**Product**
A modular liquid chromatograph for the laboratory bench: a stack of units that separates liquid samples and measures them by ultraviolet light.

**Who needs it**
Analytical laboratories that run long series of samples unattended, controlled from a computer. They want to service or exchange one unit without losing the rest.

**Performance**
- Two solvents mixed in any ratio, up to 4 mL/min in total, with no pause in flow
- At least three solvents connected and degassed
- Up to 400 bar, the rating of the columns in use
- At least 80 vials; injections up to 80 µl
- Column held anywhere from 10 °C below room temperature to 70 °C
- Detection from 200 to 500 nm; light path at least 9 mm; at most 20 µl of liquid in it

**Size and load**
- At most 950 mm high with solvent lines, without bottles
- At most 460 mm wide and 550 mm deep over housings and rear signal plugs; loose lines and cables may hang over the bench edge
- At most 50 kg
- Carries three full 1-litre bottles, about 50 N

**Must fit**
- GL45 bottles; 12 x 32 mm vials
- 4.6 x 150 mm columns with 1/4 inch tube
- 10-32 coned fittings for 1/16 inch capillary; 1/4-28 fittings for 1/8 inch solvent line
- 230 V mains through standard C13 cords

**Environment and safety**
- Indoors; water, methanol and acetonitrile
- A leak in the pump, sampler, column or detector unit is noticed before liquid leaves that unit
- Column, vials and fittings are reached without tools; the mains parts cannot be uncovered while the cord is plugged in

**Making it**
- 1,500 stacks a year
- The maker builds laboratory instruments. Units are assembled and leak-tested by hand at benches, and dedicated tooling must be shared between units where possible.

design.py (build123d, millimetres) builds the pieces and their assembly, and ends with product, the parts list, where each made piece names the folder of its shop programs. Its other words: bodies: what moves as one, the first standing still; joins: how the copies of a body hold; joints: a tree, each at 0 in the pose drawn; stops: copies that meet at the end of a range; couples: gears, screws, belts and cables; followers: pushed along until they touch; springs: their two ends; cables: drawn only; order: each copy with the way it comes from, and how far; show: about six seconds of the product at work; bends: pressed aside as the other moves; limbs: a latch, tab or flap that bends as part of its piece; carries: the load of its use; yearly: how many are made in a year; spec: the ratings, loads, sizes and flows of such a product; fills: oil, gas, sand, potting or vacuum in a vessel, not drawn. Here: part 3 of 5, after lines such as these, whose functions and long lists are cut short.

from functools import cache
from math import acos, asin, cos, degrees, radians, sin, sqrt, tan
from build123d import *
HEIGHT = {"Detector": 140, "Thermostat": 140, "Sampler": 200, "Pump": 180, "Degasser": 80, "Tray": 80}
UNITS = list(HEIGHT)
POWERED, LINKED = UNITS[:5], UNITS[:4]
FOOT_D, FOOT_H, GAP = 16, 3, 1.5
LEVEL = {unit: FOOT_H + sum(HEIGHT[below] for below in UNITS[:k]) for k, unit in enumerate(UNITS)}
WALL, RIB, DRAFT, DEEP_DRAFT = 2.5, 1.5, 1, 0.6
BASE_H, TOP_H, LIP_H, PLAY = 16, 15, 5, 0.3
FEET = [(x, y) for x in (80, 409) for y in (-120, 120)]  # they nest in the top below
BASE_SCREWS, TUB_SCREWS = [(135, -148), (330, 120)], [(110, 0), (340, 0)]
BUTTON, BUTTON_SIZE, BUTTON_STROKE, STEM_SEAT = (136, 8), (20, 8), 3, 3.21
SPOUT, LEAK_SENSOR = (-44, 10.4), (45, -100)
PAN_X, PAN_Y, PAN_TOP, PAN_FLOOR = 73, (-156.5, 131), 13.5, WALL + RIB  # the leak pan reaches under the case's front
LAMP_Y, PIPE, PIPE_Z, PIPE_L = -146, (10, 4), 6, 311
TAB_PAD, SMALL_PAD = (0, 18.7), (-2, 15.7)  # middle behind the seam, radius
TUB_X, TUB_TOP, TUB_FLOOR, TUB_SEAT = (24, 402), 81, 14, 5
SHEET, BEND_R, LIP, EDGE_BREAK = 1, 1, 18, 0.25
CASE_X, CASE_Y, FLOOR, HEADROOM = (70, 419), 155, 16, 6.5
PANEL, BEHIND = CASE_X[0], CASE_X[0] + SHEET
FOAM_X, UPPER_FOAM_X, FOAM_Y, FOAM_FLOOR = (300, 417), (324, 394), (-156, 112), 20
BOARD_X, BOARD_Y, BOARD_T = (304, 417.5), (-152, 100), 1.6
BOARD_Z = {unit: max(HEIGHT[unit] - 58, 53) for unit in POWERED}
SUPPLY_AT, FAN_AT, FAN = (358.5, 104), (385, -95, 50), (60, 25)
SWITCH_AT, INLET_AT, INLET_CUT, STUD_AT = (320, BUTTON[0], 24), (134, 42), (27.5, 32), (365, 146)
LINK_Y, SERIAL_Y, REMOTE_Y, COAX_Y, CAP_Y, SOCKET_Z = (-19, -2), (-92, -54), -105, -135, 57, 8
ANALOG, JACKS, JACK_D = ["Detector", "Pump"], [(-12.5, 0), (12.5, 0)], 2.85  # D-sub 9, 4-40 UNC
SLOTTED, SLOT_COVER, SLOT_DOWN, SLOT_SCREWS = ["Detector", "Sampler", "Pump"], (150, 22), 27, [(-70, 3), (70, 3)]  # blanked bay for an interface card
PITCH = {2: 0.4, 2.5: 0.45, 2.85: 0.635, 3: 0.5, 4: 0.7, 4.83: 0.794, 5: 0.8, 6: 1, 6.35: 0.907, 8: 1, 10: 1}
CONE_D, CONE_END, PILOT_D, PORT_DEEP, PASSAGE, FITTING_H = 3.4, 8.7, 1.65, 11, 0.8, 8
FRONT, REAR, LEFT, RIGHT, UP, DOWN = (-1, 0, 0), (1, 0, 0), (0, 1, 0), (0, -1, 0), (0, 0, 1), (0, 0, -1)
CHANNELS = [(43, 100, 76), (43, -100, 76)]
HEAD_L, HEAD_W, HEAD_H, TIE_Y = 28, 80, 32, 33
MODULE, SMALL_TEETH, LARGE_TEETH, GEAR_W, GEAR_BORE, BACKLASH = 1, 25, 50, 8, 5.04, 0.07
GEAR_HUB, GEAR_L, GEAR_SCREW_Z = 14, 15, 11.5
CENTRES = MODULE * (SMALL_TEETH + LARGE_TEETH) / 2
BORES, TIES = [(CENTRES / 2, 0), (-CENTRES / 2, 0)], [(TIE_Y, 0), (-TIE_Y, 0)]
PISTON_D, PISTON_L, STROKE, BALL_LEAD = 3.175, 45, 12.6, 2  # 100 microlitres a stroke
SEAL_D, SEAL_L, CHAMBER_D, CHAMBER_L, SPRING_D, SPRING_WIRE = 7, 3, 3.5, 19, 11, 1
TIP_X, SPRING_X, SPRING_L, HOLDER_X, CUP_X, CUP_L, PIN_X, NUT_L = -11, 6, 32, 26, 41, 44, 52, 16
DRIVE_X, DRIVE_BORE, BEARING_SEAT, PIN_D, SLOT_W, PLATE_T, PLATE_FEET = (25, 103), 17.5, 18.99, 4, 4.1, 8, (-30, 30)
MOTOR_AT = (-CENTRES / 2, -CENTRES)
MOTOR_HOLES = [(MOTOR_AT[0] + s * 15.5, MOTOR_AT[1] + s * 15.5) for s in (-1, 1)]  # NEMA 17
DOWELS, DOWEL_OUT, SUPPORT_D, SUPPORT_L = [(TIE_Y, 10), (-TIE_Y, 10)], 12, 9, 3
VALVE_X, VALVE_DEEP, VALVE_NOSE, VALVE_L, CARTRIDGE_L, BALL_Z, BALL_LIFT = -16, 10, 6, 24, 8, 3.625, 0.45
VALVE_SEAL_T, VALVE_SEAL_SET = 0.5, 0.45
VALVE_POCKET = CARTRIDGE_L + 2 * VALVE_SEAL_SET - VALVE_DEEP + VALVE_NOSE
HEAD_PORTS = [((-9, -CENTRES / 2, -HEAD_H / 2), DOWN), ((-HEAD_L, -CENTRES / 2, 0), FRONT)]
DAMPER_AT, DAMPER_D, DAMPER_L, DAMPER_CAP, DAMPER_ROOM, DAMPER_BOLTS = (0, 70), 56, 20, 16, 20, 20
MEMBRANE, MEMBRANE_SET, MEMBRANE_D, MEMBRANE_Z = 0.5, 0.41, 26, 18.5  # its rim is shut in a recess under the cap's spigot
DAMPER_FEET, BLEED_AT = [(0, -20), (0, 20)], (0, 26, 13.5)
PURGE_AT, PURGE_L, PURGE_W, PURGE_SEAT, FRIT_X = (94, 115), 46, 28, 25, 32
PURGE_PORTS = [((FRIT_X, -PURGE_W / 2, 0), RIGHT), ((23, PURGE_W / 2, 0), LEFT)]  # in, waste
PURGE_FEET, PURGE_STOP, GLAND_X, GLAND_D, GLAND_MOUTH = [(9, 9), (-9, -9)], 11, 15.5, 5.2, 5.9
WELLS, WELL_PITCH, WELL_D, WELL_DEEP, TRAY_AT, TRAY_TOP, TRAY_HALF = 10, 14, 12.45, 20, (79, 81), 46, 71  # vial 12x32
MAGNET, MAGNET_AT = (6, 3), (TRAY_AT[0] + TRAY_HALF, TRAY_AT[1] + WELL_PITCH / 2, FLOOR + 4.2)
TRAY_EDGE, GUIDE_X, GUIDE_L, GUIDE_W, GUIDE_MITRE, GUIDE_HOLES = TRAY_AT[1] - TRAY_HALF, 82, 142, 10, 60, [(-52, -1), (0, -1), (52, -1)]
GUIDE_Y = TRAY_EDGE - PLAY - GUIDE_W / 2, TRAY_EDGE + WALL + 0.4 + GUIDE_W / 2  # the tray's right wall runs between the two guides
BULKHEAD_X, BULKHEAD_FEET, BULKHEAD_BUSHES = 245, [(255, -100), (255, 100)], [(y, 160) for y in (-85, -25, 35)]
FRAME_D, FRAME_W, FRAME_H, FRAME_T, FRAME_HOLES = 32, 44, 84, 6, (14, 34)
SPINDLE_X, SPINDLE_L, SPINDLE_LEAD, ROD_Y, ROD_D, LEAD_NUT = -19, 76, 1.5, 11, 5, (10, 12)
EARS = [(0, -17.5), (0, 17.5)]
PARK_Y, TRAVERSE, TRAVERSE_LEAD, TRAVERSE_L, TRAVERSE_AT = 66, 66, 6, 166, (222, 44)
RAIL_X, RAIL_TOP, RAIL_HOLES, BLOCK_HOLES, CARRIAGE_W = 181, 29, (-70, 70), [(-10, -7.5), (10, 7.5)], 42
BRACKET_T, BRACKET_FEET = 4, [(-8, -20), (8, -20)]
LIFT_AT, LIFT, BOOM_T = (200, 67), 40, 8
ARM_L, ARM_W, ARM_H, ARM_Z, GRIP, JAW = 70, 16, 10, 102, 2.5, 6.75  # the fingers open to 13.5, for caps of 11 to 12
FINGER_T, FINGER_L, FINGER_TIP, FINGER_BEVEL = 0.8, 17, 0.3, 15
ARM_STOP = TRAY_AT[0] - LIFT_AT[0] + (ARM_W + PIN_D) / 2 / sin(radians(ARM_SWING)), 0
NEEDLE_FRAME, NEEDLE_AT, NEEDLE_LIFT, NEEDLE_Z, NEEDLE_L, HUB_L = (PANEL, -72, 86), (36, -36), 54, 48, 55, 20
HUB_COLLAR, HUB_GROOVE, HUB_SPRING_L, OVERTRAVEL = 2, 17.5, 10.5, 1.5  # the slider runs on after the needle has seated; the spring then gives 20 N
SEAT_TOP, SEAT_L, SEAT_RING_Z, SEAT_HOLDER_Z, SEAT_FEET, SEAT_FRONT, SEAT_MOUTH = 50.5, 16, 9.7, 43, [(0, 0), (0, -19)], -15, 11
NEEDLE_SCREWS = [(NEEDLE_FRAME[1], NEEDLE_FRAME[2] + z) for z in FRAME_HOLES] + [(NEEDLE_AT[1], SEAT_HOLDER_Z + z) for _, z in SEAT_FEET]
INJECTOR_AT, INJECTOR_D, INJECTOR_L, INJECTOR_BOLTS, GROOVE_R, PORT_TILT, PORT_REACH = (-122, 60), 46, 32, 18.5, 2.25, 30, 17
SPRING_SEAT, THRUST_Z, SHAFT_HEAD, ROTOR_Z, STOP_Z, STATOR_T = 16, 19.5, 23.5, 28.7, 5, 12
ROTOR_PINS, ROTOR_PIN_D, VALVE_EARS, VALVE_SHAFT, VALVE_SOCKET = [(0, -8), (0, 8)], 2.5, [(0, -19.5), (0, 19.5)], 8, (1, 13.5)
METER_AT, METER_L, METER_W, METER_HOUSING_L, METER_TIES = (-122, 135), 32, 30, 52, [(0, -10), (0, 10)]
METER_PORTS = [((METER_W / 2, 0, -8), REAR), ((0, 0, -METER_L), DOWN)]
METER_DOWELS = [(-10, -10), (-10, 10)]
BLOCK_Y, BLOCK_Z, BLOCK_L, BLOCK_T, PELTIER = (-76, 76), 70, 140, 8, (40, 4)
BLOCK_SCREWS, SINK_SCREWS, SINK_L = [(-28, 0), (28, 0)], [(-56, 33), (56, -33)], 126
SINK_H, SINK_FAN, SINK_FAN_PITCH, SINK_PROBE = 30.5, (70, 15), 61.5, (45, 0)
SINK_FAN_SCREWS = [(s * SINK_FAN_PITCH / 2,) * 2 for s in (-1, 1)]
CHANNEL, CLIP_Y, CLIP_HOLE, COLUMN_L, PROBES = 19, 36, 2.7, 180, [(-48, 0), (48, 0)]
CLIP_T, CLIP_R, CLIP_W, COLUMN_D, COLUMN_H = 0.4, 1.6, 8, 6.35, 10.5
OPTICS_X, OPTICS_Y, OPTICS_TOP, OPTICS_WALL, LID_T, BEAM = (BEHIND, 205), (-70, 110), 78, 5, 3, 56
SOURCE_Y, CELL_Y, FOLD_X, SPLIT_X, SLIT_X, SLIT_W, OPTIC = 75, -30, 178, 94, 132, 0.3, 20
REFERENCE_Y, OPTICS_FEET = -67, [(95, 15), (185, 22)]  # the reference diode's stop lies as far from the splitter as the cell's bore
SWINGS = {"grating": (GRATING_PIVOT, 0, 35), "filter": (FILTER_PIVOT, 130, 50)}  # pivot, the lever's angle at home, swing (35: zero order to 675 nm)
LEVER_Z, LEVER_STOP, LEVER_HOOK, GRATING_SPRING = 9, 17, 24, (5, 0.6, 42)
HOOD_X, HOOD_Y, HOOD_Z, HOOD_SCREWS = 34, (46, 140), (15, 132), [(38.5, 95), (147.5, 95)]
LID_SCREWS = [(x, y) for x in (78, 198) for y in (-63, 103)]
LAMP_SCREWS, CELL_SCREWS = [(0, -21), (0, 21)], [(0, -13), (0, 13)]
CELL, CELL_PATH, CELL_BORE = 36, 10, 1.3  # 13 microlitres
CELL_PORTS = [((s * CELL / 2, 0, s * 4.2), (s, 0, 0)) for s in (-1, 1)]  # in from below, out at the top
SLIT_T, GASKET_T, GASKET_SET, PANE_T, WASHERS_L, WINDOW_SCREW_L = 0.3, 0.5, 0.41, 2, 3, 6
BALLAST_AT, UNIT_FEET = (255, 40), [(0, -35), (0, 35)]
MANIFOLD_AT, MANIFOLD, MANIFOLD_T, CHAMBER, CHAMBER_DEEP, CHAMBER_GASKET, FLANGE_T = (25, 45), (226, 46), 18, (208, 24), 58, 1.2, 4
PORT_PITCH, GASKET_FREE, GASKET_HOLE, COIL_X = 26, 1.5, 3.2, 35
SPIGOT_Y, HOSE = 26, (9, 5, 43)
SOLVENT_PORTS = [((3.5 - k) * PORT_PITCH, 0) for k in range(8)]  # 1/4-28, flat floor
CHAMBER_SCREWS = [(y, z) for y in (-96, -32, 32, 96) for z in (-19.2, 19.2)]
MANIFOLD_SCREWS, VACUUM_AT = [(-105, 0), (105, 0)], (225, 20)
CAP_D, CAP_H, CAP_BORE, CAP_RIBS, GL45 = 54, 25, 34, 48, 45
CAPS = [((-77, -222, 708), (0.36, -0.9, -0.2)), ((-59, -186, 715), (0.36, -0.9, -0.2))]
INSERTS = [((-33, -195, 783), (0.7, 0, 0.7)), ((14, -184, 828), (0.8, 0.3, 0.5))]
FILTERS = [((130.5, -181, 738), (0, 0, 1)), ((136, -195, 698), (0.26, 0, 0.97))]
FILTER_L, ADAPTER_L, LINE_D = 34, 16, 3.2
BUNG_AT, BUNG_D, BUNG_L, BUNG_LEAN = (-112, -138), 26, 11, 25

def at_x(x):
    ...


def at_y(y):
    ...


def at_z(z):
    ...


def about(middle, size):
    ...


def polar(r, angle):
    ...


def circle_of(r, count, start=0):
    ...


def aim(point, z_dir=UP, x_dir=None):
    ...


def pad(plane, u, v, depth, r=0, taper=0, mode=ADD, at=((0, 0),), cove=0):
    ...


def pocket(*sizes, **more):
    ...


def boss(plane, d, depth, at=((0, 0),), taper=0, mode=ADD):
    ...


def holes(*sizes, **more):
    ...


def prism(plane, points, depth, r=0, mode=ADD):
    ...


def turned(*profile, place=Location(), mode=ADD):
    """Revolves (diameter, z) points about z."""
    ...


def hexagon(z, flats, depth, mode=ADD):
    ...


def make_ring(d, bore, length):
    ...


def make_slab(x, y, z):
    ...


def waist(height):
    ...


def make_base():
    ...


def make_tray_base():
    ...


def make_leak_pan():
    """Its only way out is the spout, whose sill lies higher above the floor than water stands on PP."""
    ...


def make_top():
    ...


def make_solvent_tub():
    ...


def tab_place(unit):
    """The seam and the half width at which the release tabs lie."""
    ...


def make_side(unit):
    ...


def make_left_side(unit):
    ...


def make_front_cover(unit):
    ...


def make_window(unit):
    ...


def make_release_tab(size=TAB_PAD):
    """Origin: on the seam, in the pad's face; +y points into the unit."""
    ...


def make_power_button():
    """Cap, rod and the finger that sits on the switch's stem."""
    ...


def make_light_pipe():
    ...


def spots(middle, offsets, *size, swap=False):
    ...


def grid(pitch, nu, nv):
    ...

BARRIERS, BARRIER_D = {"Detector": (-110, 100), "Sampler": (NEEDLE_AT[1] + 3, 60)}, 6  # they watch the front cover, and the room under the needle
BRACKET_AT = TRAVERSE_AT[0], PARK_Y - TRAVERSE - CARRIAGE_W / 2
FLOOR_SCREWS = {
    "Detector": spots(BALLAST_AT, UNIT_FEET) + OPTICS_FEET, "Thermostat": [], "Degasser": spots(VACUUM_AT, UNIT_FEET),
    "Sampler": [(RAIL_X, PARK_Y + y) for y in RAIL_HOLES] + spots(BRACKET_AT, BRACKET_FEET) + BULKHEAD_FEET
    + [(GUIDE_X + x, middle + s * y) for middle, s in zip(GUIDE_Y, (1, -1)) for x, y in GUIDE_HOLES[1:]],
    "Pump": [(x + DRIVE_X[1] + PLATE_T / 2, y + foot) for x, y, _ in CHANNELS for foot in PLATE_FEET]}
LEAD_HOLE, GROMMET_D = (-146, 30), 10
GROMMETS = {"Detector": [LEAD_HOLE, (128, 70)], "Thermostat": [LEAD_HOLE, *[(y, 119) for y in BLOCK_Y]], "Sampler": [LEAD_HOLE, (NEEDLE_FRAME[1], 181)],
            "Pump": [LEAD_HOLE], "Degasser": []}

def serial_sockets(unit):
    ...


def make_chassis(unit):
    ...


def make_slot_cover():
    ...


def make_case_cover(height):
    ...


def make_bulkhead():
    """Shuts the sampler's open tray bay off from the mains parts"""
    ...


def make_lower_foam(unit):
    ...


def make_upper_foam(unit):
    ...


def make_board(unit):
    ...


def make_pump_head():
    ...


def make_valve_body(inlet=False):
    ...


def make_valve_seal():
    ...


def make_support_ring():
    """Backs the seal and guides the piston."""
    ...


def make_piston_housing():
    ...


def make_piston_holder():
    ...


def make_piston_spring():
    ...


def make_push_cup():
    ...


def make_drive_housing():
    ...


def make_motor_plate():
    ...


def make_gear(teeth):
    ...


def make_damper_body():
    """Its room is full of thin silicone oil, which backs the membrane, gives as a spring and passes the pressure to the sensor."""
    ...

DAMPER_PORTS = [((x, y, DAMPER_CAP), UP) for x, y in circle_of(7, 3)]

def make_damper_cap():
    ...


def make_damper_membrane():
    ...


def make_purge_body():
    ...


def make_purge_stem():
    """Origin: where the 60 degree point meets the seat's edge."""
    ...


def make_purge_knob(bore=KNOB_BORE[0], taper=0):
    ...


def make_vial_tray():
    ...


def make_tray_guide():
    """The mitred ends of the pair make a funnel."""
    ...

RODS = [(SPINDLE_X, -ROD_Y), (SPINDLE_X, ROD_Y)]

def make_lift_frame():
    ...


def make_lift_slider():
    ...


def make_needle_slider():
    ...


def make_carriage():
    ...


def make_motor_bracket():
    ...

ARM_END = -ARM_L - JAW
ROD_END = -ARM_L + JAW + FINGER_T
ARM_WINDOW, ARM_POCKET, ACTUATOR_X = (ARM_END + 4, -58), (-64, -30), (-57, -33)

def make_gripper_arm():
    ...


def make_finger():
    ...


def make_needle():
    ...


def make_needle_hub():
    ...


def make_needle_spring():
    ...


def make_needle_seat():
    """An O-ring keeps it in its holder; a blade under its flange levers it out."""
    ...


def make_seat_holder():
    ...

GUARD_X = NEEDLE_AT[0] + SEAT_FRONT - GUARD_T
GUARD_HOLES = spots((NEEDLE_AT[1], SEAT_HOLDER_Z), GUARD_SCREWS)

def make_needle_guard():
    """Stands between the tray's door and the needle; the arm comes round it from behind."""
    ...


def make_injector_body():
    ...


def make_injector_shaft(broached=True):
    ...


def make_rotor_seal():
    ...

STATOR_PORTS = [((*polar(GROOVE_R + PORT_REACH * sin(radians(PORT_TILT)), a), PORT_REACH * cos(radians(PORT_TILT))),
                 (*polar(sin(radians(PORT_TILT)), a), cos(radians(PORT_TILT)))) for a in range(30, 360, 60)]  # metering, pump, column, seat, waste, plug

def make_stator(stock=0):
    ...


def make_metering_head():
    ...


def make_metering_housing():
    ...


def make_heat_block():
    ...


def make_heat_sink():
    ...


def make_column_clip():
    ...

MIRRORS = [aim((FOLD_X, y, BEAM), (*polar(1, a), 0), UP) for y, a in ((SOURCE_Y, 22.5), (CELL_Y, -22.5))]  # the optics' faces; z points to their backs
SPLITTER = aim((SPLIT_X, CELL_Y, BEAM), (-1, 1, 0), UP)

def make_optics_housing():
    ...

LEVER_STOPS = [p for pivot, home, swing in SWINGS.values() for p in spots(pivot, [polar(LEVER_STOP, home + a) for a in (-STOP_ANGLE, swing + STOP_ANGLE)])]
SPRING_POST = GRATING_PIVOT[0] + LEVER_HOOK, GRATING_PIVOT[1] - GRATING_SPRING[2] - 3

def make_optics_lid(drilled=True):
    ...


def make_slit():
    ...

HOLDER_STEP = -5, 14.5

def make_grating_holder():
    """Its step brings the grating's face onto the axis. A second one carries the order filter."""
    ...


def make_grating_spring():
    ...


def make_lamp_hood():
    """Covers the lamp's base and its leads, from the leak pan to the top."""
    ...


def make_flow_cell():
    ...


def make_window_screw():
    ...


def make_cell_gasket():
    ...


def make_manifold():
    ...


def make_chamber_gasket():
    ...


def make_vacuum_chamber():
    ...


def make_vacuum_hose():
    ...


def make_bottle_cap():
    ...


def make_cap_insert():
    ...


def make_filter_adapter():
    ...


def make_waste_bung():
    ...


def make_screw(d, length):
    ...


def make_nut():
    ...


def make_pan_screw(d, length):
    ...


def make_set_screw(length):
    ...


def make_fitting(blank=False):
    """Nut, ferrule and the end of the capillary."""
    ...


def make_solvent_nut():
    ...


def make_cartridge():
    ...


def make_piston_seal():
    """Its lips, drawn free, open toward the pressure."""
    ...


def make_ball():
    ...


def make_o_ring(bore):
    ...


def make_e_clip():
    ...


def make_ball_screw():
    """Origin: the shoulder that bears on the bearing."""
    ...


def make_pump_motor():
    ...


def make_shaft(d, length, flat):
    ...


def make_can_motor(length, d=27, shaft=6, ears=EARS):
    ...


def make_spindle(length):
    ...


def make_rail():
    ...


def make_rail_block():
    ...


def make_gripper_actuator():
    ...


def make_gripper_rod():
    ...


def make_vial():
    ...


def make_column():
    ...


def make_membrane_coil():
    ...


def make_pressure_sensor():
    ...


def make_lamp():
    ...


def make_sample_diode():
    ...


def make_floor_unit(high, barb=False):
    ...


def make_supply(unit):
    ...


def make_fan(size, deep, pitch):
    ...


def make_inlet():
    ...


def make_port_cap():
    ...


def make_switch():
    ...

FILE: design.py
def make_grommet():
    with BuildPart() as grommet:
        turned((7, 1.5), (12, 1.5), (13, 0), (GROMMET_D, 0), (GROMMET_D, -SHEET), (12, -SHEET), (GROMMET_D, -2.5), (7, -2.5))
    return grommet.part


def make_light_barrier():
    with BuildPart() as barrier:
        turned((0, 2), (8, 2), (8, 0), (BARRIER_D - 0.1, 0), (BARRIER_D - 0.1, -SHEET - 0.1), (BARRIER_D + 0.8, -SHEET - 0.1), (5.5, -4), (5.5, -14), (0, -14))
    return barrier.part


def make_earth_stud():
    with BuildPart() as stud:
        turned((0, -SHEET), (4.04, -SHEET), (4.04, 0), (8, 0), (8, 4), (4, 4), (4, 9), (0, 9))
    return stud.part


def make_link_socket():
    """Sockets have their origin in the case's rear face; z points out and y up."""
    ways = grid(LINK_Y[1] - LINK_Y[0], 2, 1)
    with BuildPart() as socket:
        pad(at_z(0), about(0, 34), about(0, 2 * (SOCKET_Z - BOARD_T)), -21)
        pocket(at_z(0), about(0, 11.9), about(0, 6.9), -14, at=ways)
        pocket(at_z(-2), about(0, 6.2), (0, 4.4), -5, at=ways)
    return socket.part


def make_link_plug():
    with BuildPart() as plug:
        pad(at_z(-14), about(0, 11.7), about(0, 6.7), 21)
        prism(at_x(-3), [(3.3, -2.1), (4, -2.1), (3.3, -6)], 6)
        pad(at_z(7), about(0, 14), about(0, 12), 15, 3)
        boss(at_z(22), 8, 19)
        for k in range(5):
            boss(at_z(23.5 + 3.6 * k), 12.5 - 0.6 * k, 2.2)
    return plug.part


def make_serial_socket():
    with BuildPart() as socket:
        pad(at_z(-SHEET), about(0, 31), about(0, 2 * (SOCKET_Z - BOARD_T)), -12)
        prism(at_z(-SHEET), [(-8.5, 4), (-7.2, -4), (7.2, -4), (8.5, 4)], 6, 2)
        holes(at_z(-SHEET), JACK_D, -6, JACKS)
    return socket.part


def make_jack_screw():
    with BuildPart() as screw:
        hexagon(0, 4.75, 4.8)
        boss(at_z(0), JACK_D, -6)
        holes(at_z(4.8), 2.3, -4)
    return screw.part


def make_coax_socket():
    with BuildPart() as socket:
        pad(at_z(-1.3), about(0, 14), about(0, 2 * (SOCKET_Z - BOARD_T)), -14)
        turned((0, -1.3), (12.4, -1.3), (12.4, 8), (9.6, 8), (9.6, 21), (8.3, 21), (8.3, 13), (0, 13))
        for s in (-1, 1):
            boss(at_y(s * 4.5), 2, s * 1.3, [(0, 17)])
    return socket.part


def make_inlet_filter():
    with BuildPart() as frit:
        turned((0, 0), (11, 0), (12, 0.5), (12, 23), (10, 24), (3.19, 24), (3.19, FILTER_L), (1.6, FILTER_L), (1.6, 3), (0, 3))
    return frit.part


# ==== Places
def level(unit):
    return Pos(0, 0, LEVEL[unit])


def on_panel(unit, at, way=FRONT, x=PANEL):
    return level(unit) * aim((x, *at), way, UP)


def on_rear(unit, y, z=None):
    return level(unit) * aim((CASE_X[1], y, z or BOARD_Z[unit] + SOCKET_Z), REAR, LEFT)


def each(place, points, z=0, way=UP):
    return [place * aim((x, y, z), way) for x, y in points]


def tabs(unit):
    seam, skin = tab_place(unit)
    return [level(unit) * Pos(seam, s * skin, waist(HEIGHT[unit])) * Rot(X=90 + 90 * s) for s in (-1, 1)]


def bores(x, turns=(UP, UP)):
    """On the four pistons' axes: first and second piston of channel A, then of B."""
    return [c * aim((x, y, 0), REAR, turn) for c in PUMPS for (y, _), turn in zip(BORES, turns)]


def axial(x, points, way=REAR, turn=UP):
    return [c * aim((x, *p), way, turn) for c in PUMPS for p in points]


def cell_ends(z):
    return [FLOW_CELL * Rot(X=turn) * Pos(0, 0, CELL_PATH / 2 + z) for turn in (0, 180)]


def copies(piece, places):
    return [place * piece for place in places]


DETECTOR, THERMOSTAT, SAMPLER, PUMP, DEGASSER, TRAY = map(level, UNITS)
PUMPS = [PUMP * Pos(c) for c in CHANNELS]
BEARING_X, GEAR_X = DRIVE_X[1] - 6, DRIVE_X[1] + PLATE_T + 1
GEARS = axial(GEAR_X, [MOTOR_AT], turn=DOWN) + axial(GEAR_X, BORES[:1], turn=RIGHT) + axial(GEAR_X, BORES[1:])
DAMPER, PURGE = on_panel("Pump", DAMPER_AT), PUMP * Pos(PANEL - PURGE_L, *PURGE_AT)
MIXER, BLEED, GAUGE = DAMPER * Pos(0, 0, MEMBRANE_Z + MEMBRANE_SET), DAMPER * aim(BLEED_AT, LEFT), DAMPER * Rot(X=180)
STEM, FRIT = PURGE * aim((PURGE_SEAT, 0, 0), FRONT, UP), PURGE * Pos(FRIT_X, 0, PURGE_W / 2 - VALVE_NOSE)
VALVES = [c * aim((VALVE_X, CENTRES / 2, s * (HEAD_H / 2 - VALVE_NOSE)), (0, 0, s), REAR) for c in PUMPS for s in (-1, 1)]
INLETS, OUTLETS = VALVES[::2], [*VALVES[1::2], FRIT]  # a third outlet body holds the purge valve's frit
INLET_NUTS = [place * Pos(0, 0, VALVE_L) for place in INLETS]
CARTRIDGES = [Pos((place * Pos(0, 0, VALVE_POCKET - VALVE_SEAL_SET - CARTRIDGE_L / 2)).position) * Pos(0, 0, -CARTRIDGE_L / 2) for place in (*VALVES, FRIT)]
VALVE_SEALS = [place * Pos(0, 0, z + (VALVE_SEAL_SET - VALVE_SEAL_T) / 2) for place in (*VALVES, FRIT) for z in (VALVE_NOSE - VALVE_DEEP, VALVE_POCKET - VALVE_SEAL_SET)]
BRACKET, CARRIAGE, RAIL = SAMPLER * Pos(*BRACKET_AT, FLOOR), SAMPLER * Pos(0, PARK_Y), SAMPLER * Pos(RAIL_X, PARK_Y, FLOOR)
FRAMES = [SAMPLER * Pos(LIFT_AT[0], PARK_Y, LIFT_AT[1]), SAMPLER * Pos(NEEDLE_FRAME)]
SLIDERS = [FRAMES[0] * Pos(0, 0, FRAME_T + LIFT), FRAMES[1] * Pos(0, 0, FRAME_T)]
SPINDLES = [f * aim((SPINDLE_X, 0, FRAME_H), DOWN, REAR) for f in FRAMES] + [BRACKET * aim((0, -BRACKET_T, TRAVERSE_AT[1] - FLOOR), LEFT, REAR)]
ARM = SAMPLER * Pos(TRAY_AT[0], PARK_Y, ARM_Z)
FINGERS = [ARM * aim((x, 0, ARM_H / 2), way, UP) for x, way in ((ARM_END - FINGER_T, REAR), (ROD_END, FRONT))]
HUB = SAMPLER * Pos(*NEEDLE_AT, NEEDLE_Z + NEEDLE_L + PORT_DEEP - HUB_L)
SEAT = SAMPLER * Pos(*NEEDLE_AT, SEAT_TOP - SEAT_L)
INJECTOR, METER = on_panel("Sampler", INJECTOR_AT), on_panel("Sampler", METER_AT, REAR)
ROTOR, STATOR, METER_DRIVE = INJECTOR * Rot(Z=-30), INJECTOR * Pos(0, 0, INJECTOR_L), METER * aim((0, 0, METER_HOUSING_L), DOWN, REAR)
VIAL = SAMPLER * Pos(*spots(TRAY_AT, grid(WELL_PITCH, WELLS, WELLS))[8], TRAY_TOP - WELL_DEEP)
GRATING_AXIS, FILTER_AXIS = (DETECTOR * aim((*pivot, OPTICS_TOP + LID_T), DOWN, (*polar(1, home), 0)) for pivot, home, _ in SWINGS.values())
BEAM_DOWN, PRELOAD = OPTICS_TOP + LID_T - BEAM, GRATING_AXIS * aim((LEVER_HOOK, 1.5, LEVER_Z), LEFT)
GEARED, VALVE_MOTOR = [SLIDERS[0] * aim((TRAY_AT[0] - LIFT_AT[0], 0, BOOM_T), DOWN, REAR), GRATING_AXIS, FILTER_AXIS], INJECTOR * Pos(0, 0, -SHEET)
REFERENCE = DETECTOR * aim((SPLIT_X, REFERENCE_Y, BEAM), RIGHT)
PISTONS = bores(0) + [METER]
BLOCK_FACE = BEHIND - PELTIER[1] - BLOCK_T
CLIPS = [on_panel("Thermostat", (s * (BLOCK_Y[1] - CLIP_Y), BLOCK_Z + CHANNEL), x=BLOCK_FACE) for s in (-1, 1)]
COLUMN = THERMOSTAT * aim((BLOCK_FACE - COLUMN_H, 0, BLOCK_Z + CHANNEL), LEFT, UP)
PROBE_PLACES = [[on_panel("Thermostat", (y + dy, BLOCK_Z), x=BLOCK_FACE + BLOCK_T) for y in BLOCK_Y] for dy, _ in PROBES]
SINK_FANS = [on_panel("Thermostat", (y, BLOCK_Z), REAR, BEHIND + SINK_H) for y in BLOCK_Y]
SINK_SENSORS = [on_panel("Thermostat", (y + SINK_PROBE[0], BLOCK_Z), REAR, BEHIND) for y in BLOCK_Y]
FLOW_CELL, LAMP = on_panel("Detector", (CELL_Y, BEAM), x=PANEL - CELL / 2), on_panel("Detector", (SOURCE_Y, BEAM), REAR)
DEGASSING = DEGASSER * Pos(BEHIND, *MANIFOLD_AT)
SOLVENT_NUTS = [DEGASSING * aim((0, *p), FRONT) for p in SOLVENT_PORTS[:4]]
COIL_NUTS = [DEGASSING * aim((MANIFOLD_T, *p), REAR) for p in SOLVENT_PORTS]
SUPPLIES = {unit: level(unit) * Pos(*SUPPLY_AT, FOAM_FLOOR) for unit in POWERED}
SERIALS = [on_rear(unit, *at) for unit in POWERED for at in serial_sockets(unit)]
HANGING = [aim(at, way, Vector(UP).cross(Vector(way))) * Pos(0, (CAP_BORE - LINE_D) / 2) for at, way in CAPS]
PLUGS = [("Pump", 0), ("Sampler", 0), ("Sampler", 1), ("Thermostat", 1), ("Thermostat", 0), ("Detector", 0)]
BUNG = Pos(*BUNG_AT, polar(BUNG_D / 2, BUNG_LEAN)[1]) * Rot(Y=BUNG_LEAN)
SLOT_COVERS = [on_rear(unit, 0, HEIGHT[unit] - SLOT_DOWN) for unit in SLOTTED]

FITTINGS = {  # name: place, and the copy that it screws into
    name: (place * Pos(0, 0, VALVE_L), f"Valve body-{k}") for k, (name, place) in enumerate(zip(("outlet A", "outlet B", "purge out"), OUTLETS), 1)}
for names, place, ports, host in [
        (("second A", "delivery A"), PUMPS[0], HEAD_PORTS, "Pump head-1"), (("second B", "delivery B"), PUMPS[1], HEAD_PORTS, "Pump head-2"),
        (("mixed", "mixer A", "mixer B"), MIXER, DAMPER_PORTS, "Damper cap-1"), (("purge in", "purge waste"), PURGE, PURGE_PORTS, "Purge body-1"),
        (("to meter", "from pump", "to column", "from seat", "valve waste"), STATOR, STATOR_PORTS, "Stator-1"),
        (("meter out", "meter in"), METER, METER_PORTS, "Metering head-1"), (("needle",), HUB, [((0, 0, HUB_L), UP)], "Needle hub-1"),
        (("seat",), SEAT, [((0, 0, 0), DOWN)], "Needle seat-1"), (("cell in", "cell out"), FLOW_CELL, CELL_PORTS, "Flow cell-1"),
        (("column out", "column in"), COLUMN, [((0, 0, s * COLUMN_L / 2), (0, 0, s)) for s in (-1, 1)], "Column-1")]:
    FITTINGS |= {name: (place * aim(*p), host) for name, p in zip(names, ports)}

if __name__ == "__main__":
    m3x6, m3x8, m3x12, m4x12 = make_screw(3, 6), make_screw(3, 8), make_screw(3, 12), make_screw(4, 12)
    assembly = Compound(children=[
        *copies(make_base(), map(level, POWERED)),  # Base
        TRAY * make_tray_base(),  # Tray base-1
        *copies(make_leak_pan(), map(level, UNITS)),  # Leak pan
        *copies(make_top(), [level(u) * Pos(0, 0, HEIGHT[u] - TOP_H) for u in POWERED]),  # Top
        TRAY * make_solvent_tub(),  # Solvent tub-1
        DETECTOR * make_side("Detector"),  # Detector right side-1
        DETECTOR * make_left_side("Detector"),  # Detector left side-1
        THERMOSTAT * make_side("Thermostat"),  # Thermostat right side-1
        THERMOSTAT * make_left_side("Thermostat"),  # Thermostat left side-1
        SAMPLER * make_side("Sampler"),  # Sampler right side-1
        SAMPLER * make_left_side("Sampler"),  # Sampler left side-1
        PUMP * make_side("Pump"),  # Pump right side-1
        PUMP * make_left_side("Pump"),  # Pump left side-1
        *copies(make_side("Tray"), [DEGASSER, TRAY]),  # Slim right side
        *copies(make_left_side("Tray"), [DEGASSER, TRAY]),  # Slim left side
        DETECTOR * make_front_cover("Detector"),  # Detector front cover-1
        THERMOSTAT * make_front_cover("Thermostat"),  # Thermostat front cover-1
        SAMPLER * make_front_cover("Sampler"),  # Sampler front cover-1
        PUMP * make_front_cover("Pump"),  # Pump front cover-1

        *copies(make_front_cover("Tray"), [DEGASSER, TRAY]),  # Slim front cover
        DETECTOR * make_window("Detector"),  # Detector window-1
        SAMPLER * make_window("Sampler"),  # Sampler window-1
        *copies(make_window("Pump"), [PUMP, PUMP * Pos(0, 0, 2 * waist(HEIGHT["Pump"])) * Rot(X=180)]),  # Pump window
        *copies(make_release_tab(), [p for u in LINKED for p in tabs(u)]),  # Release tab
        *copies(make_release_tab(SMALL_PAD), tabs("Degasser") + tabs("Tray")),  # Small release tab
        *copies(make_power_button(), [level(u) * Pos(0, BUTTON[0]) for u in POWERED]),  # Power button
        *copies(make_light_pipe(), [level(u) * Pos(0, LAMP_Y, HEIGHT[u] - TOP_H + PIPE_Z) for u in POWERED]),  # Light pipe
        DETECTOR * make_chassis("Detector"),  # Detector chassis-1
        THERMOSTAT * make_chassis("Thermostat"),  # Thermostat chassis-1
        SAMPLER * make_chassis("Sampler"),  # Sampler chassis-1
        PUMP * make_chassis("Pump"),  # Pump chassis-1
        DEGASSER * make_chassis("Degasser"),  # Degasser chassis-1
        *copies(make_case_cover(HEIGHT["Detector"]), [DETECTOR, THERMOSTAT]),  # Case cover
        SAMPLER * make_case_cover(HEIGHT["Sampler"]),  # Sampler case cover-1
        PUMP * make_case_cover(HEIGHT["Pump"]),  # Pump case cover-1
        DEGASSER * make_case_cover(HEIGHT["Degasser"]),  # Degasser case cover-1
        *copies(make_lower_foam("Detector"), [DETECTOR, THERMOSTAT]),  # Lower foam
        SAMPLER * make_lower_foam("Sampler"),  # Sampler lower foam-1
        PUMP * make_lower_foam("Pump"),  # Pump lower foam-1
        DEGASSER * make_lower_foam("Degasser"),  # Degasser lower foam-1
        *copies(make_upper_foam("Pump"), [level(u) * Pos(0, 0, BOARD_Z[u] + BOARD_T) for u in LINKED]),  # Upper foam
        DEGASSER * Pos(0, 0, BOARD_Z["Degasser"] + BOARD_T) * make_upper_foam("Degasser"),  # Degasser upper foam-1
        DETECTOR * Pos(0, 0, BOARD_Z["Detector"]) * make_board("Detector"),  # Detector board-1
        THERMOSTAT * Pos(0, 0, BOARD_Z["Thermostat"]) * make_board("Thermostat"),  # Thermostat board-1
        SAMPLER * Pos(0, 0, BOARD_Z["Sampler"]) * make_board("Sampler"),  # Sampler board-1
        PUMP * Pos(0, 0, BOARD_Z["Pump"]) * make_board("Pump"),  # Pump board-1
        DEGASSER * Pos(0, 0, BOARD_Z["Degasser"]) * make_board("Degasser"),  # Degasser board-1
        *copies(make_supply("Pump"), [SUPPLIES[u] for u in LINKED]),  # Power supply
        SUPPLIES["Degasser"] * make_supply("Degasser"),  # Degasser power supply-1
        *copies(make_fan(*FAN, 50), [level(u) * aim(FAN_AT, REAR, UP) for u in LINKED]),  # Fan
        *copies(make_inlet(), [on_rear(u, *INLET_AT) * Rot(Z=180) for u in POWERED]),  # Mains inlet
        *copies(make_switch(), [level(u) * Pos(SWITCH_AT) for u in POWERED]),  # Mains switch
        *copies(make_ring(3.3, 0, 16), [level(u) * aim(SWITCH_AT, FRONT) * Pos(0, 0, -5) for u in POWERED]),  # Switch stem
        *copies(make_grommet(), [on_panel(u, at) for u in LINKED for at in GROMMETS[u]]),  # Grommet
        *copies(make_grommet(), [on_panel("Sampler", at, x=BULKHEAD_X - SHEET / 2) for at in BULKHEAD_BUSHES]),  # Grommet
        *copies(make_light_barrier(), [on_panel(*where) for where in BARRIERS.items()]),  # Light barrier
        *copies(make_earth_stud(), [level(u) * Pos(*STUD_AT, FLOOR) for u in POWERED]),  # Earth stud
        *copies(make_ring(5, 0, 11), [level(u) * Pos(*LEAK_SENSOR, PAN_FLOOR) for u in LINKED]),  # Leak sensor
        *copies(make_link_socket(), [on_rear(u, sum(LINK_Y) / 2) for u in LINKED]),  # Link socket
        *copies(make_link_plug(), [on_rear(u, LINK_Y[way]) for u, way in PLUGS]),  # Link plug
        *copies(make_serial_socket(), SERIALS),  # Serial socket
        *copies(make_jack_screw(), [p for socket in SERIALS for p in each(socket, JACKS)]),  # Jack screw
        *copies(make_coax_socket(), [on_rear(u, COAX_Y) for u in ANALOG]),  # Coax socket
        *copies(make_port_cap(), [on_rear(u, CAP_Y) for u in LINKED]),  # Port cap
        *copies(make_slot_cover(), SLOT_COVERS),  # Slot cover
        *copies(make_pan_screw(3, 6), [p for cover in SLOT_COVERS for p in each(cover, SLOT_SCREWS, SHEET)]),  # Slot screw
        *copies(make_pan_screw(3, 6), [p for u in POWERED for p in each(level(u), FEET, HEIGHT[u] - FOOT_H)]),  # Top screw
        *copies(make_pan_screw(2.9, 9.5), [level(u) * Pos(*p, FLOOR + k) for u in POWERED for k, p in enumerate(BASE_SCREWS)]),  # Base screw
        *copies(make_pan_screw(2.9, 9.5), each(TRAY, TUB_SCREWS, TUB_SEAT - WALL, DOWN)),  # Base screw
        *copies(m3x6, [p for u in POWERED for p in each(level(u), FLOOR_SCREWS[u], FLOOR - SHEET, DOWN)]),  # Floor screw
        *copies(make_fitting(), [place for place, _ in FITTINGS.values()]),  # Fitting

        *copies(make_pump_head(), PUMPS),  # Pump head
        *copies(make_screw(5, 60), axial(5 - HEAD_L, TIES, FRONT)),  # Head screw
        *copies(make_ring(PIN_D, 0, 20), axial(-DOWEL_OUT, DOWELS) + each(METER, METER_DOWELS, -DOWEL_OUT)),  # Head dowel
        *copies(make_valve_body(inlet=True), INLETS),  # Inlet valve body
        *copies(make_valve_body(), OUTLETS),  # Valve body
        *copies(make_valve_seal(), VALVE_SEALS),  # Valve seal
        *copies(make_cartridge(), CARTRIDGES[:4]),  # Check valve cartridge
        *copies(make_ball(), [p * Pos(0, 0, BALL_Z) for p in CARTRIDGES[:4]]),  # Check valve ball
        *copies(make_support_ring(), PISTONS),  # Support ring
        *copies(make_piston_seal(), [p * Pos(0, 0, -SEAL_L) for p in PISTONS]),  # Piston seal
        *copies(make_ring(PISTON_D, 0, PISTON_L), [p * Pos(0, 0, TIP_X) for p in PISTONS]),  # Piston
        *copies(make_piston_holder(), [p * Pos(0, 0, HOLDER_X) for p in PISTONS]),  # Piston holder
        *copies(make_piston_spring(), [p * Pos(0, 0, SPRING_X) for p in PISTONS]),  # Piston spring
        *copies(make_piston_housing(), PUMPS),  # Piston housing
        *copies(make_drive_housing(), PUMPS),  # Drive housing
        *copies(make_push_cup(), bores(CUP_X)),  # Push cup
        *copies(make_ring(PIN_D, 0, 10), [p * aim((5, 0, 0), REAR) for p in bores(PIN_X)]),  # Guide pin
        *copies(make_ring(14, 8, NUT_L), bores(CUP_X + CUP_L - NUT_L)),  # Ball nut
        *copies(make_ball_screw(), bores(BEARING_X, (RIGHT, UP))),  # Ball screw
        *copies(make_ring(10.2, 6, 6), bores(BEARING_X)),  # Inner ring
        *copies(make_ring(19, 10.3, 6), bores(BEARING_X)),  # Outer ring
        *copies(make_motor_plate(), PUMPS),  # Motor plate
        *copies(m4x12, axial(DRIVE_X[1] + 4, TIES)),  # Plate screw
        *copies(make_pump_motor(), axial(DRIVE_X[1], [MOTOR_AT])),  # Pump motor
        *copies(make_shaft(5, 24, 15), axial(DRIVE_X[1], [MOTOR_AT], turn=DOWN)),  # Pump motor shaft
        *copies(m3x8, axial(DRIVE_X[1] + 4, MOTOR_HOLES)),  # Motor screw
        *copies(make_gear(SMALL_TEETH), GEARS[:4]),  # Small gear
        *copies(make_gear(LARGE_TEETH), GEARS[4:]),  # Large gear
        *copies(make_set_screw(6), [gear * aim((8, 0, GEAR_SCREW_Z), REAR) for gear in GEARS]),  # Gear screw
        DAMPER * make_damper_body(),  # Damper body-1
        DAMPER * Pos(0, 0, MEMBRANE_Z + (MEMBRANE_SET - MEMBRANE) / 2) * make_damper_membrane(),  # Damper membrane-1
        MIXER * make_damper_cap(),  # Damper cap-1
        *copies(make_screw(6, 25), each(MIXER, circle_of(DAMPER_BOLTS, 6), DAMPER_CAP)),  # Damper screw
        GAUGE * make_ring(14, 10.2, 1),  # Sensor sealing ring-1
        GAUGE * Pos(0, 0, 1) * make_pressure_sensor(),  # Pressure sensor-1
        BLEED * make_ring(8, 4.2, 1),  # Bleed sealing ring-1
        BLEED * Pos(0, 0, 1) * make_screw(4, 6),  # Bleed screw-1
        PURGE * make_purge_body(),  # Purge body-1
        CARTRIDGES[4] * make_ring(6, 2.8, CARTRIDGE_L),  # Purge frit-1
        PURGE * Pos(PURGE_STOP, 0, PURGE_W / 2) * m3x12,  # Stem stop screw-1
        STEM * make_purge_stem(),  # Purge stem-1
        STEM * Pos(0, 0, 6.2) * make_o_ring(3.5),  # Stem O-ring-1
        STEM * Pos(0, 0, 29) * make_purge_knob(),  # Purge knob-1
        *copies(make_screw(4, 45), [PURGE * aim((4.5, *p), FRONT) for p in PURGE_FEET]),  # Purge screw
        *copies(make_screw(4, 6), each(DAMPER, DAMPER_FEET, -SHEET, DOWN) + [on_panel("Sampler", p, REAR, BEHIND) for p in NEEDLE_SCREWS]),  # Panel screw

        SAMPLER * make_vial_tray(),  # Vial tray-1
        SAMPLER * aim(MAGNET_AT, FRONT) * make_ring(MAGNET[0], 0, MAGNET[1]),  # Tray magnet-1
        VIAL * make_vial(),  # Vial-1
        *copies(make_tray_guide(), [SAMPLER * Pos(GUIDE_X, y, FLOOR) * Rot(Z=turn) for y, turn in zip(GUIDE_Y, (0, 180))]),  # Tray guide
        SAMPLER * make_bulkhead(),  # Bulkhead-1
        RAIL * make_rail(),  # Rail-1
        RAIL * make_rail_block(),  # Rail block-1
        CARRIAGE * make_carriage(),  # Carriage-1
        *copies(m3x12, each(RAIL, BLOCK_HOLES, RAIL_TOP + 9 - FLOOR)),  # Carriage screw
        BRACKET * make_motor_bracket(),  # Motor bracket-1
        *copies(make_lift_frame(), FRAMES),  # Lift frame
        *copies(m4x12, [FRAMES[0] * aim((8, 0, z), REAR) for z in FRAME_HOLES]),  # Frame screw
        *copies(make_ring(ROD_D, 0, FRAME_H), [p for f in FRAMES for p in each(f, RODS)]),  # Guide rod
        SLIDERS[0] * make_lift_slider(),  # Lift slider-1
        SLIDERS[0] * Pos(*ARM_STOP, BOOM_T - 16) * make_ring(PIN_D, 0, 16),  # Arm stop-1
        SLIDERS[1] * make_needle_slider(),  # Needle slider-1
        *copies(make_can_motor(22), SPINDLES),  # Spindle motor
        *copies(make_spindle(SPINDLE_L), SPINDLES[:2]),  # Lift spindle
        SPINDLES[2] * make_spindle(TRAVERSE_L),  # Traverse spindle-1
        *copies(make_ring(LEAD_NUT[0], 6, LEAD_NUT[1]), [s * Pos(SPINDLE_X, 0, 6) for s in SLIDERS]),  # Lift nut
        CARRIAGE * aim((TRAVERSE_AT[0], -6, TRAVERSE_AT[1]), LEFT) * make_ring(LEAD_NUT[0], 6, LEAD_NUT[1]),  # Traverse nut-1
        *copies(make_can_motor(50), GEARED),  # Geared motor
        *copies(make_shaft(6, 18, 15), GEARED),  # Geared motor shaft
        VALVE_MOTOR * make_can_motor(62, 32, VALVE_SHAFT, VALVE_EARS),  # Valve motor-1
        ROTOR * Pos(0, 0, -SHEET) * make_shaft(VALVE_SHAFT, 14, 12),  # Valve motor shaft-1
        *copies(m3x6, [p for motor in (*SPINDLES, GEARED[0], METER_DRIVE, *GEARED[1:]) for p in each(motor, EARS, -2, DOWN)]),  # Ear screw
        ARM * make_gripper_arm(),  # Gripper arm-1
        ARM * aim((ACTUATOR_X[0], 0, ARM_H / 2), REAR, UP) * make_gripper_actuator(),  # Gripper actuator-1
        ARM * aim((ROD_END, 0, ARM_H / 2), REAR, UP) * make_gripper_rod(),  # Gripper rod-1
        *copies(make_finger(), FINGERS),  # Finger
        *copies(make_screw(2, 4), [ARM * aim((x - FINGER_T, 0, ARM_H / 2), FRONT) for x in (ARM_END, ROD_END)]),  # Finger screw
        ARM * aim((8.5, 0, ARM_H / 2), REAR) * make_set_screw(6),  # Set screw-1
        ARM * aim((sum(ACTUATOR_X) / 2, ARM_W / 2, ARM_H / 2), LEFT) * make_set_screw(4),  # Short set screw-1
        HUB * make_needle_hub(),  # Needle hub-1
        HUB * Pos(0, 0, HUB_COLLAR) * make_needle_spring(),  # Needle spring-1
        HUB * Pos(0, 0, HUB_GROOVE) * make_e_clip(),  # Hub clip-1
        SAMPLER * Pos(*NEEDLE_AT, NEEDLE_Z) * make_needle(),  # Needle-1
        SEAT * make_needle_seat(),  # Needle seat-1
        SAMPLER * Pos(*NEEDLE_AT, SEAT_HOLDER_Z) * make_seat_holder(),  # Seat holder-1
        SEAT * Pos(0, 0, SEAT_RING_Z) * make_o_ring(8.5),  # Seat O-ring-1
        SAMPLER * make_needle_guard(),  # Needle guard-1
        *copies(m3x8, [on_panel("Sampler", p, x=GUARD_X) for p in GUARD_HOLES]),  # Guard screw
        INJECTOR * make_injector_body(),  # Injector body-1
        INJECTOR * Pos(0, 0, SPRING_SEAT) * make_ring(25, 12.2, THRUST_Z - SPRING_SEAT),  # Disc springs-1
        INJECTOR * Pos(0, 0, THRUST_Z) * make_ring(26, 12.05, SHAFT_HEAD - THRUST_Z),  # Thrust bearing-1
        ROTOR * make_injector_shaft(),  # Injector shaft-1
        ROTOR * aim((19.5, 0, STOP_Z), REAR) * make_set_screw(16),  # Stop screw-1
        *copies(make_ring(ROTOR_PIN_D, 0, 6), each(ROTOR, ROTOR_PINS, SHAFT_HEAD + 1.5)),  # Rotor pin
        ROTOR * Pos(0, 0, ROTOR_Z) * make_rotor_seal(),  # Rotor seal-1
        STATOR * make_stator(),  # Stator-1
        STATOR * aim(*STATOR_PORTS[5]) * make_fitting(blank=True),  # Blank plug-1
        *copies(make_screw(4, 20), each(STATOR, circle_of(INJECTOR_BOLTS, 3), STATOR_T)),  # Stator screw
        *copies(m3x8, each(VALVE_MOTOR, VALVE_EARS, -2, DOWN)),  # Injector screw
        METER * make_metering_head(),  # Metering head-1
        METER * make_metering_housing(),  # Metering housing-1
        *copies(make_screw(4, 40), each(METER, METER_TIES, -METER_L, DOWN)),  # Metering screw
        METER_DRIVE * make_can_motor(50),  # Metering actuator-1
        METER * Pos(0, 0, CUP_X) * make_ring(6, 0, METER_HOUSING_L + 20 - CUP_X - STROKE / 2),  # Metering rod-1

        *copies(make_heat_block(), [THERMOSTAT * Pos(BEHIND - PELTIER[1], y, BLOCK_Z) for y in BLOCK_Y]),  # Heat block
        *copies(make_heat_sink(), [THERMOSTAT * Pos(BEHIND, y, BLOCK_Z) for y in BLOCK_Y]),  # Heat sink
        *copies(make_slab(PELTIER[0], *PELTIER), [on_panel("Thermostat", (y, BLOCK_Z), x=BEHIND) for y in BLOCK_Y]),  # Peltier element
        *copies(make_screw(3, 16), [on_panel("Thermostat", p, x=BLOCK_FACE) for y in BLOCK_Y for p in spots((y, BLOCK_Z), BLOCK_SCREWS)]),  # Block screw
        *copies(m3x6, [on_panel("Thermostat", p) for y in BLOCK_Y for p in spots((y, BLOCK_Z), SINK_SCREWS)]),  # Sink screw
        *copies(make_fan(*SINK_FAN, SINK_FAN_PITCH), SINK_FANS),  # Sink fan
        *copies(make_screw(3, 45), [Pos(SINK_FAN[1], *p) * fan for fan in SINK_FANS for p in SINK_FAN_SCREWS]),  # Fan screw
        *copies(make_ring(4, 0, BLOCK_T), SINK_SENSORS),  # Sink sensor
        *copies(make_ring(4, 0, BLOCK_T), PROBE_PLACES[0]),  # Block sensor
        *copies(make_ring(4, 0, BLOCK_T), PROBE_PLACES[1]),  # Thermal cut-out
        *copies(make_column_clip(), CLIPS),  # Column clip
        *copies(make_screw(2.5, 6), [c * Pos(0, 0, CLIP_T) for c in CLIPS]),  # Clip screw
        COLUMN * make_column(),  # Column-1

        DETECTOR * make_optics_housing(),  # Optics housing-1
        DETECTOR * Pos(0, 0, OPTICS_TOP) * make_optics_lid(),  # Optics lid-1
        *copies(m3x8, each(DETECTOR, LID_SCREWS, OPTICS_TOP + LID_T) + each(LAMP, LAMP_SCREWS, -2, DOWN)),  # Optics screw
        LAMP * make_lamp(),  # Deuterium lamp-1
        on_panel("Detector", (SOURCE_Y, BEAM), x=SLIT_X) * make_slit(),  # Slit-1
        DETECTOR * make_lamp_hood(),  # Lamp hood-1
        *copies(make_screw(4, 6), [on_panel("Detector", p, x=PANEL - SHEET) for p in HOOD_SCREWS]),  # Hood screw
        DETECTOR * MIRRORS[0] * make_slab(OPTIC, OPTIC, 5),  # Mirror-1
        DETECTOR * MIRRORS[1] * make_slab(OPTIC, OPTIC, 5),  # Focusing mirror-1
        GRATING_AXIS * aim((HOLDER_STEP[0], 0, BEAM_DOWN), REAR, UP) * make_slab(12.5, 25, 5),  # Grating-1
        FILTER_AXIS * aim((HOLDER_STEP[0], 9, BEAM_DOWN), REAR, UP) * make_slab(12.5, 30, 1),  # Order filter-1
        *copies(make_grating_holder(), [motor * Pos(0, 0, LID_T + 1) for motor in GEARED[1:]]),  # Grating holder
        *copies(make_screw(3, 25), [motor * aim((27.5, 0, LEVER_Z), REAR) for motor in GEARED[1:]]),  # Holder screw
        *copies(m3x12, each(DETECTOR, LEVER_STOPS, OPTICS_TOP + LID_T)),  # Post screw
        DETECTOR * aim((*SPRING_POST, OPTICS_TOP - LEVER_Z), DOWN) * make_screw(3, 16),  # Spring post-1
        DETECTOR * Pos(*SPRING_POST, OPTICS_TOP + LID_T) * make_nut(),  # Post nut-1
        PRELOAD * make_grating_spring(),  # Grating spring-1
        DETECTOR * SPLITTER * Pos(0, 5) * make_slab(OPTIC, 30, 1),  # Beam splitter-1
        REFERENCE * make_ring(8, 0, 6),  # Reference diode-1
        FLOW_CELL * make_flow_cell(),  # Flow cell-1
        *copies(make_cell_gasket(), cell_ends((GASKET_SET - GASKET_T) / 2)),  # Cell gasket
        *copies(make_ring(6.8, 0, PANE_T), cell_ends(GASKET_SET)),  # Cell window
        *copies(make_ring(6.8, 3.2, WASHERS_L), cell_ends(GASKET_SET + PANE_T)),  # Spring washers
        *copies(make_window_screw(), cell_ends(GASKET_SET + PANE_T + WASHERS_L)),  # Window screw
        FLOW_CELL * aim((0, 0, CELL / 2), DOWN, REAR) * make_sample_diode(),  # Sample diode-1
        *copies(make_screw(3, 45), each(FLOW_CELL, CELL_SCREWS, CELL / 2 + 2)),  # Cell screw
        DETECTOR * Pos(*BALLAST_AT, FLOOR) * make_floor_unit(35),  # Lamp supply-1

        DEGASSING * make_manifold(),  # Manifold-1
        DEGASSING * Pos(MANIFOLD_T, 0) * make_chamber_gasket(),  # Chamber gasket-1
        DEGASSING * Pos(MANIFOLD_T + CHAMBER_GASKET, 0) * make_vacuum_chamber(),  # Vacuum chamber-1
        *copies(make_membrane_coil(), [DEGASSING * Pos(MANIFOLD_T, y - PORT_PITCH / 2) for y, _ in SOLVENT_PORTS[::2]]),  # Membrane coil
        *copies(m3x12, [DEGASSING * aim((MANIFOLD_T + CHAMBER_GASKET + FLANGE_T, *p), REAR) for p in CHAMBER_SCREWS]),  # Chamber screw
        *copies(m3x6, [DEGASSING * aim((-SHEET, *p), FRONT) for p in MANIFOLD_SCREWS]),  # Manifold screw
        *copies(make_solvent_nut(), SOLVENT_NUTS + INLET_NUTS + COIL_NUTS),  # Solvent fitting
        DEGASSER * Pos(*VACUUM_AT, FLOOR) * make_floor_unit(45, barb=True),  # Vacuum pump-1
        DEGASSING * aim((MANIFOLD_T + CHAMBER_GASKET + CHAMBER_DEEP + 4, SPIGOT_Y, 0), REAR) * make_vacuum_hose(),  # Vacuum hose-1

        *copies(make_bottle_cap(), [aim(*p) for p in CAPS]),  # Bottle cap

        *copies(make_cap_insert(), [aim(*p) for p in INSERTS]),  # Cap insert
        *copies(make_filter_adapter(), [aim(*p) * Pos(0, 0, FILTER_L - 6) for p in FILTERS]),  # Filter adapter
        *copies(make_inlet_filter(), [aim(*p) for p in FILTERS]),  # Inlet filter
        BUNG * make_waste_bung(),  # Waste bung-1
    ])


# ==== The product
def made(material, finish, *names, **more):
    return {name: {"folder": name.lower().replace(" ", "_"), "material": material, "finish": finish, **more} for name in names}


def bought(name, what, material, finish, grams, *threads, **more):
    return {name: {"bought": what, "material": material, "finish": finish, "grams": grams, "threads": list(threads), **more}}


def thread(male, d, z0, z1, at=(0, 0), pitch=None):
    return {"male": male, "d": d, "pitch": pitch or PITCH[d], "from": [*at, z0], "to": [*at, z1]}


def n(name, *numbers):
    return [f"{name}-{k}" for k in numbers]


def own(unit, kind):
    """The copy of that kind which belongs to the unit."""
    k = UNITS.index(unit)
    if f"{unit} {kind}" in pieces:
        return f"{unit} {kind}-1"
    return f"Slim {kind}-{k - 3}" if f"Slim {kind}" in pieces else f"{kind.capitalize()}-{k + 1}"


def fitting(name):
    return f"Fitting-{list(FITTINGS).index(name) + 1}"


def floor_screws(unit, *which):
    return n("Floor screw", *[k + sum(len(FLOOR_SCREWS[below]) for below in POWERED[:POWERED.index(unit)]) for k in which])


def point(place, *offset):
    return [round(v, 3) for v in (place * Pos(*offset or (0, 0, 0))).position]


def axis(place):
    return [round(v, 4) for v in place.z_axis.direction]


def put(names, way=UP, travel=60):
    return {"put": [names] if isinstance(names, str) else names, "from": way, "travel": travel}


def led(name, *path):
    return {"put": [name], "path": path}


def group(name, first, *steps):
    order.append({"group": name, "steps": [{"put": [first] if isinstance(first, str) else first}, *steps]})
    return "@" + name


def fittings_of(host):
    return [put(fitting(name), axis(place), 14) for name, (place, h) in FITTINGS.items() if h == host]


def joint(name, kind, members, place, way, on="frame", **more):
    bodies[name] = members
    joints.append({"name": name, "type": kind, "on": on, "moves": name, "at": point(place), "axis": way, **more})


def stop(name, values, *between):
    stops.extend({"joint": name, "at": value, "between": between} for value in values)


def couple(follows, drive, ratio, *between, **more):
    couples.append({"follows": follows, "drive": drive, "ratio": ratio, "between": between, **more})


def join(kind, host, *guests):
    joins.extend([guest, host, kind] for guest in guests)


PUTTY, STEEL, ALLOY = "#dedfd9 plastic", "stainless steel 316", "aluminium 6061-T6"
pieces = {
    **made("PC-ABS V0", PUTTY, "Base", "Tray base", "Top", "Power button",
           *[f"{u} {kind}" for u in LINKED + ["Slim"] for kind in ("right side", "left side", "front cover")]),
    **made("PC-ABS V0", "#a3a7b0 plastic", "Release tab", "Small release tab"),
    **made("PP", PUTTY, "Solvent tub", "Leak pan"),
    **made("PC", "smoked clear", "Detector window", "Sampler window", "Pump window"),
    **made("acrylic", "smoked clear", "Light pipe"),
    **made("galvanised steel DX51D", "zinc steel", "Bulkhead", "Lamp hood", "Slot cover", "Case cover", *[f"{u} case cover" for u in POWERED[2:]], *[f"{u} chassis" for u in POWERED]),
    **made("foam", "black foam", "Lower foam", "Upper foam", "Degasser upper foam", *[f"{u} lower foam" for u in POWERED[2:]]),
    **made("FR4", "green plastic", *[f"{u} board" for u in POWERED]),
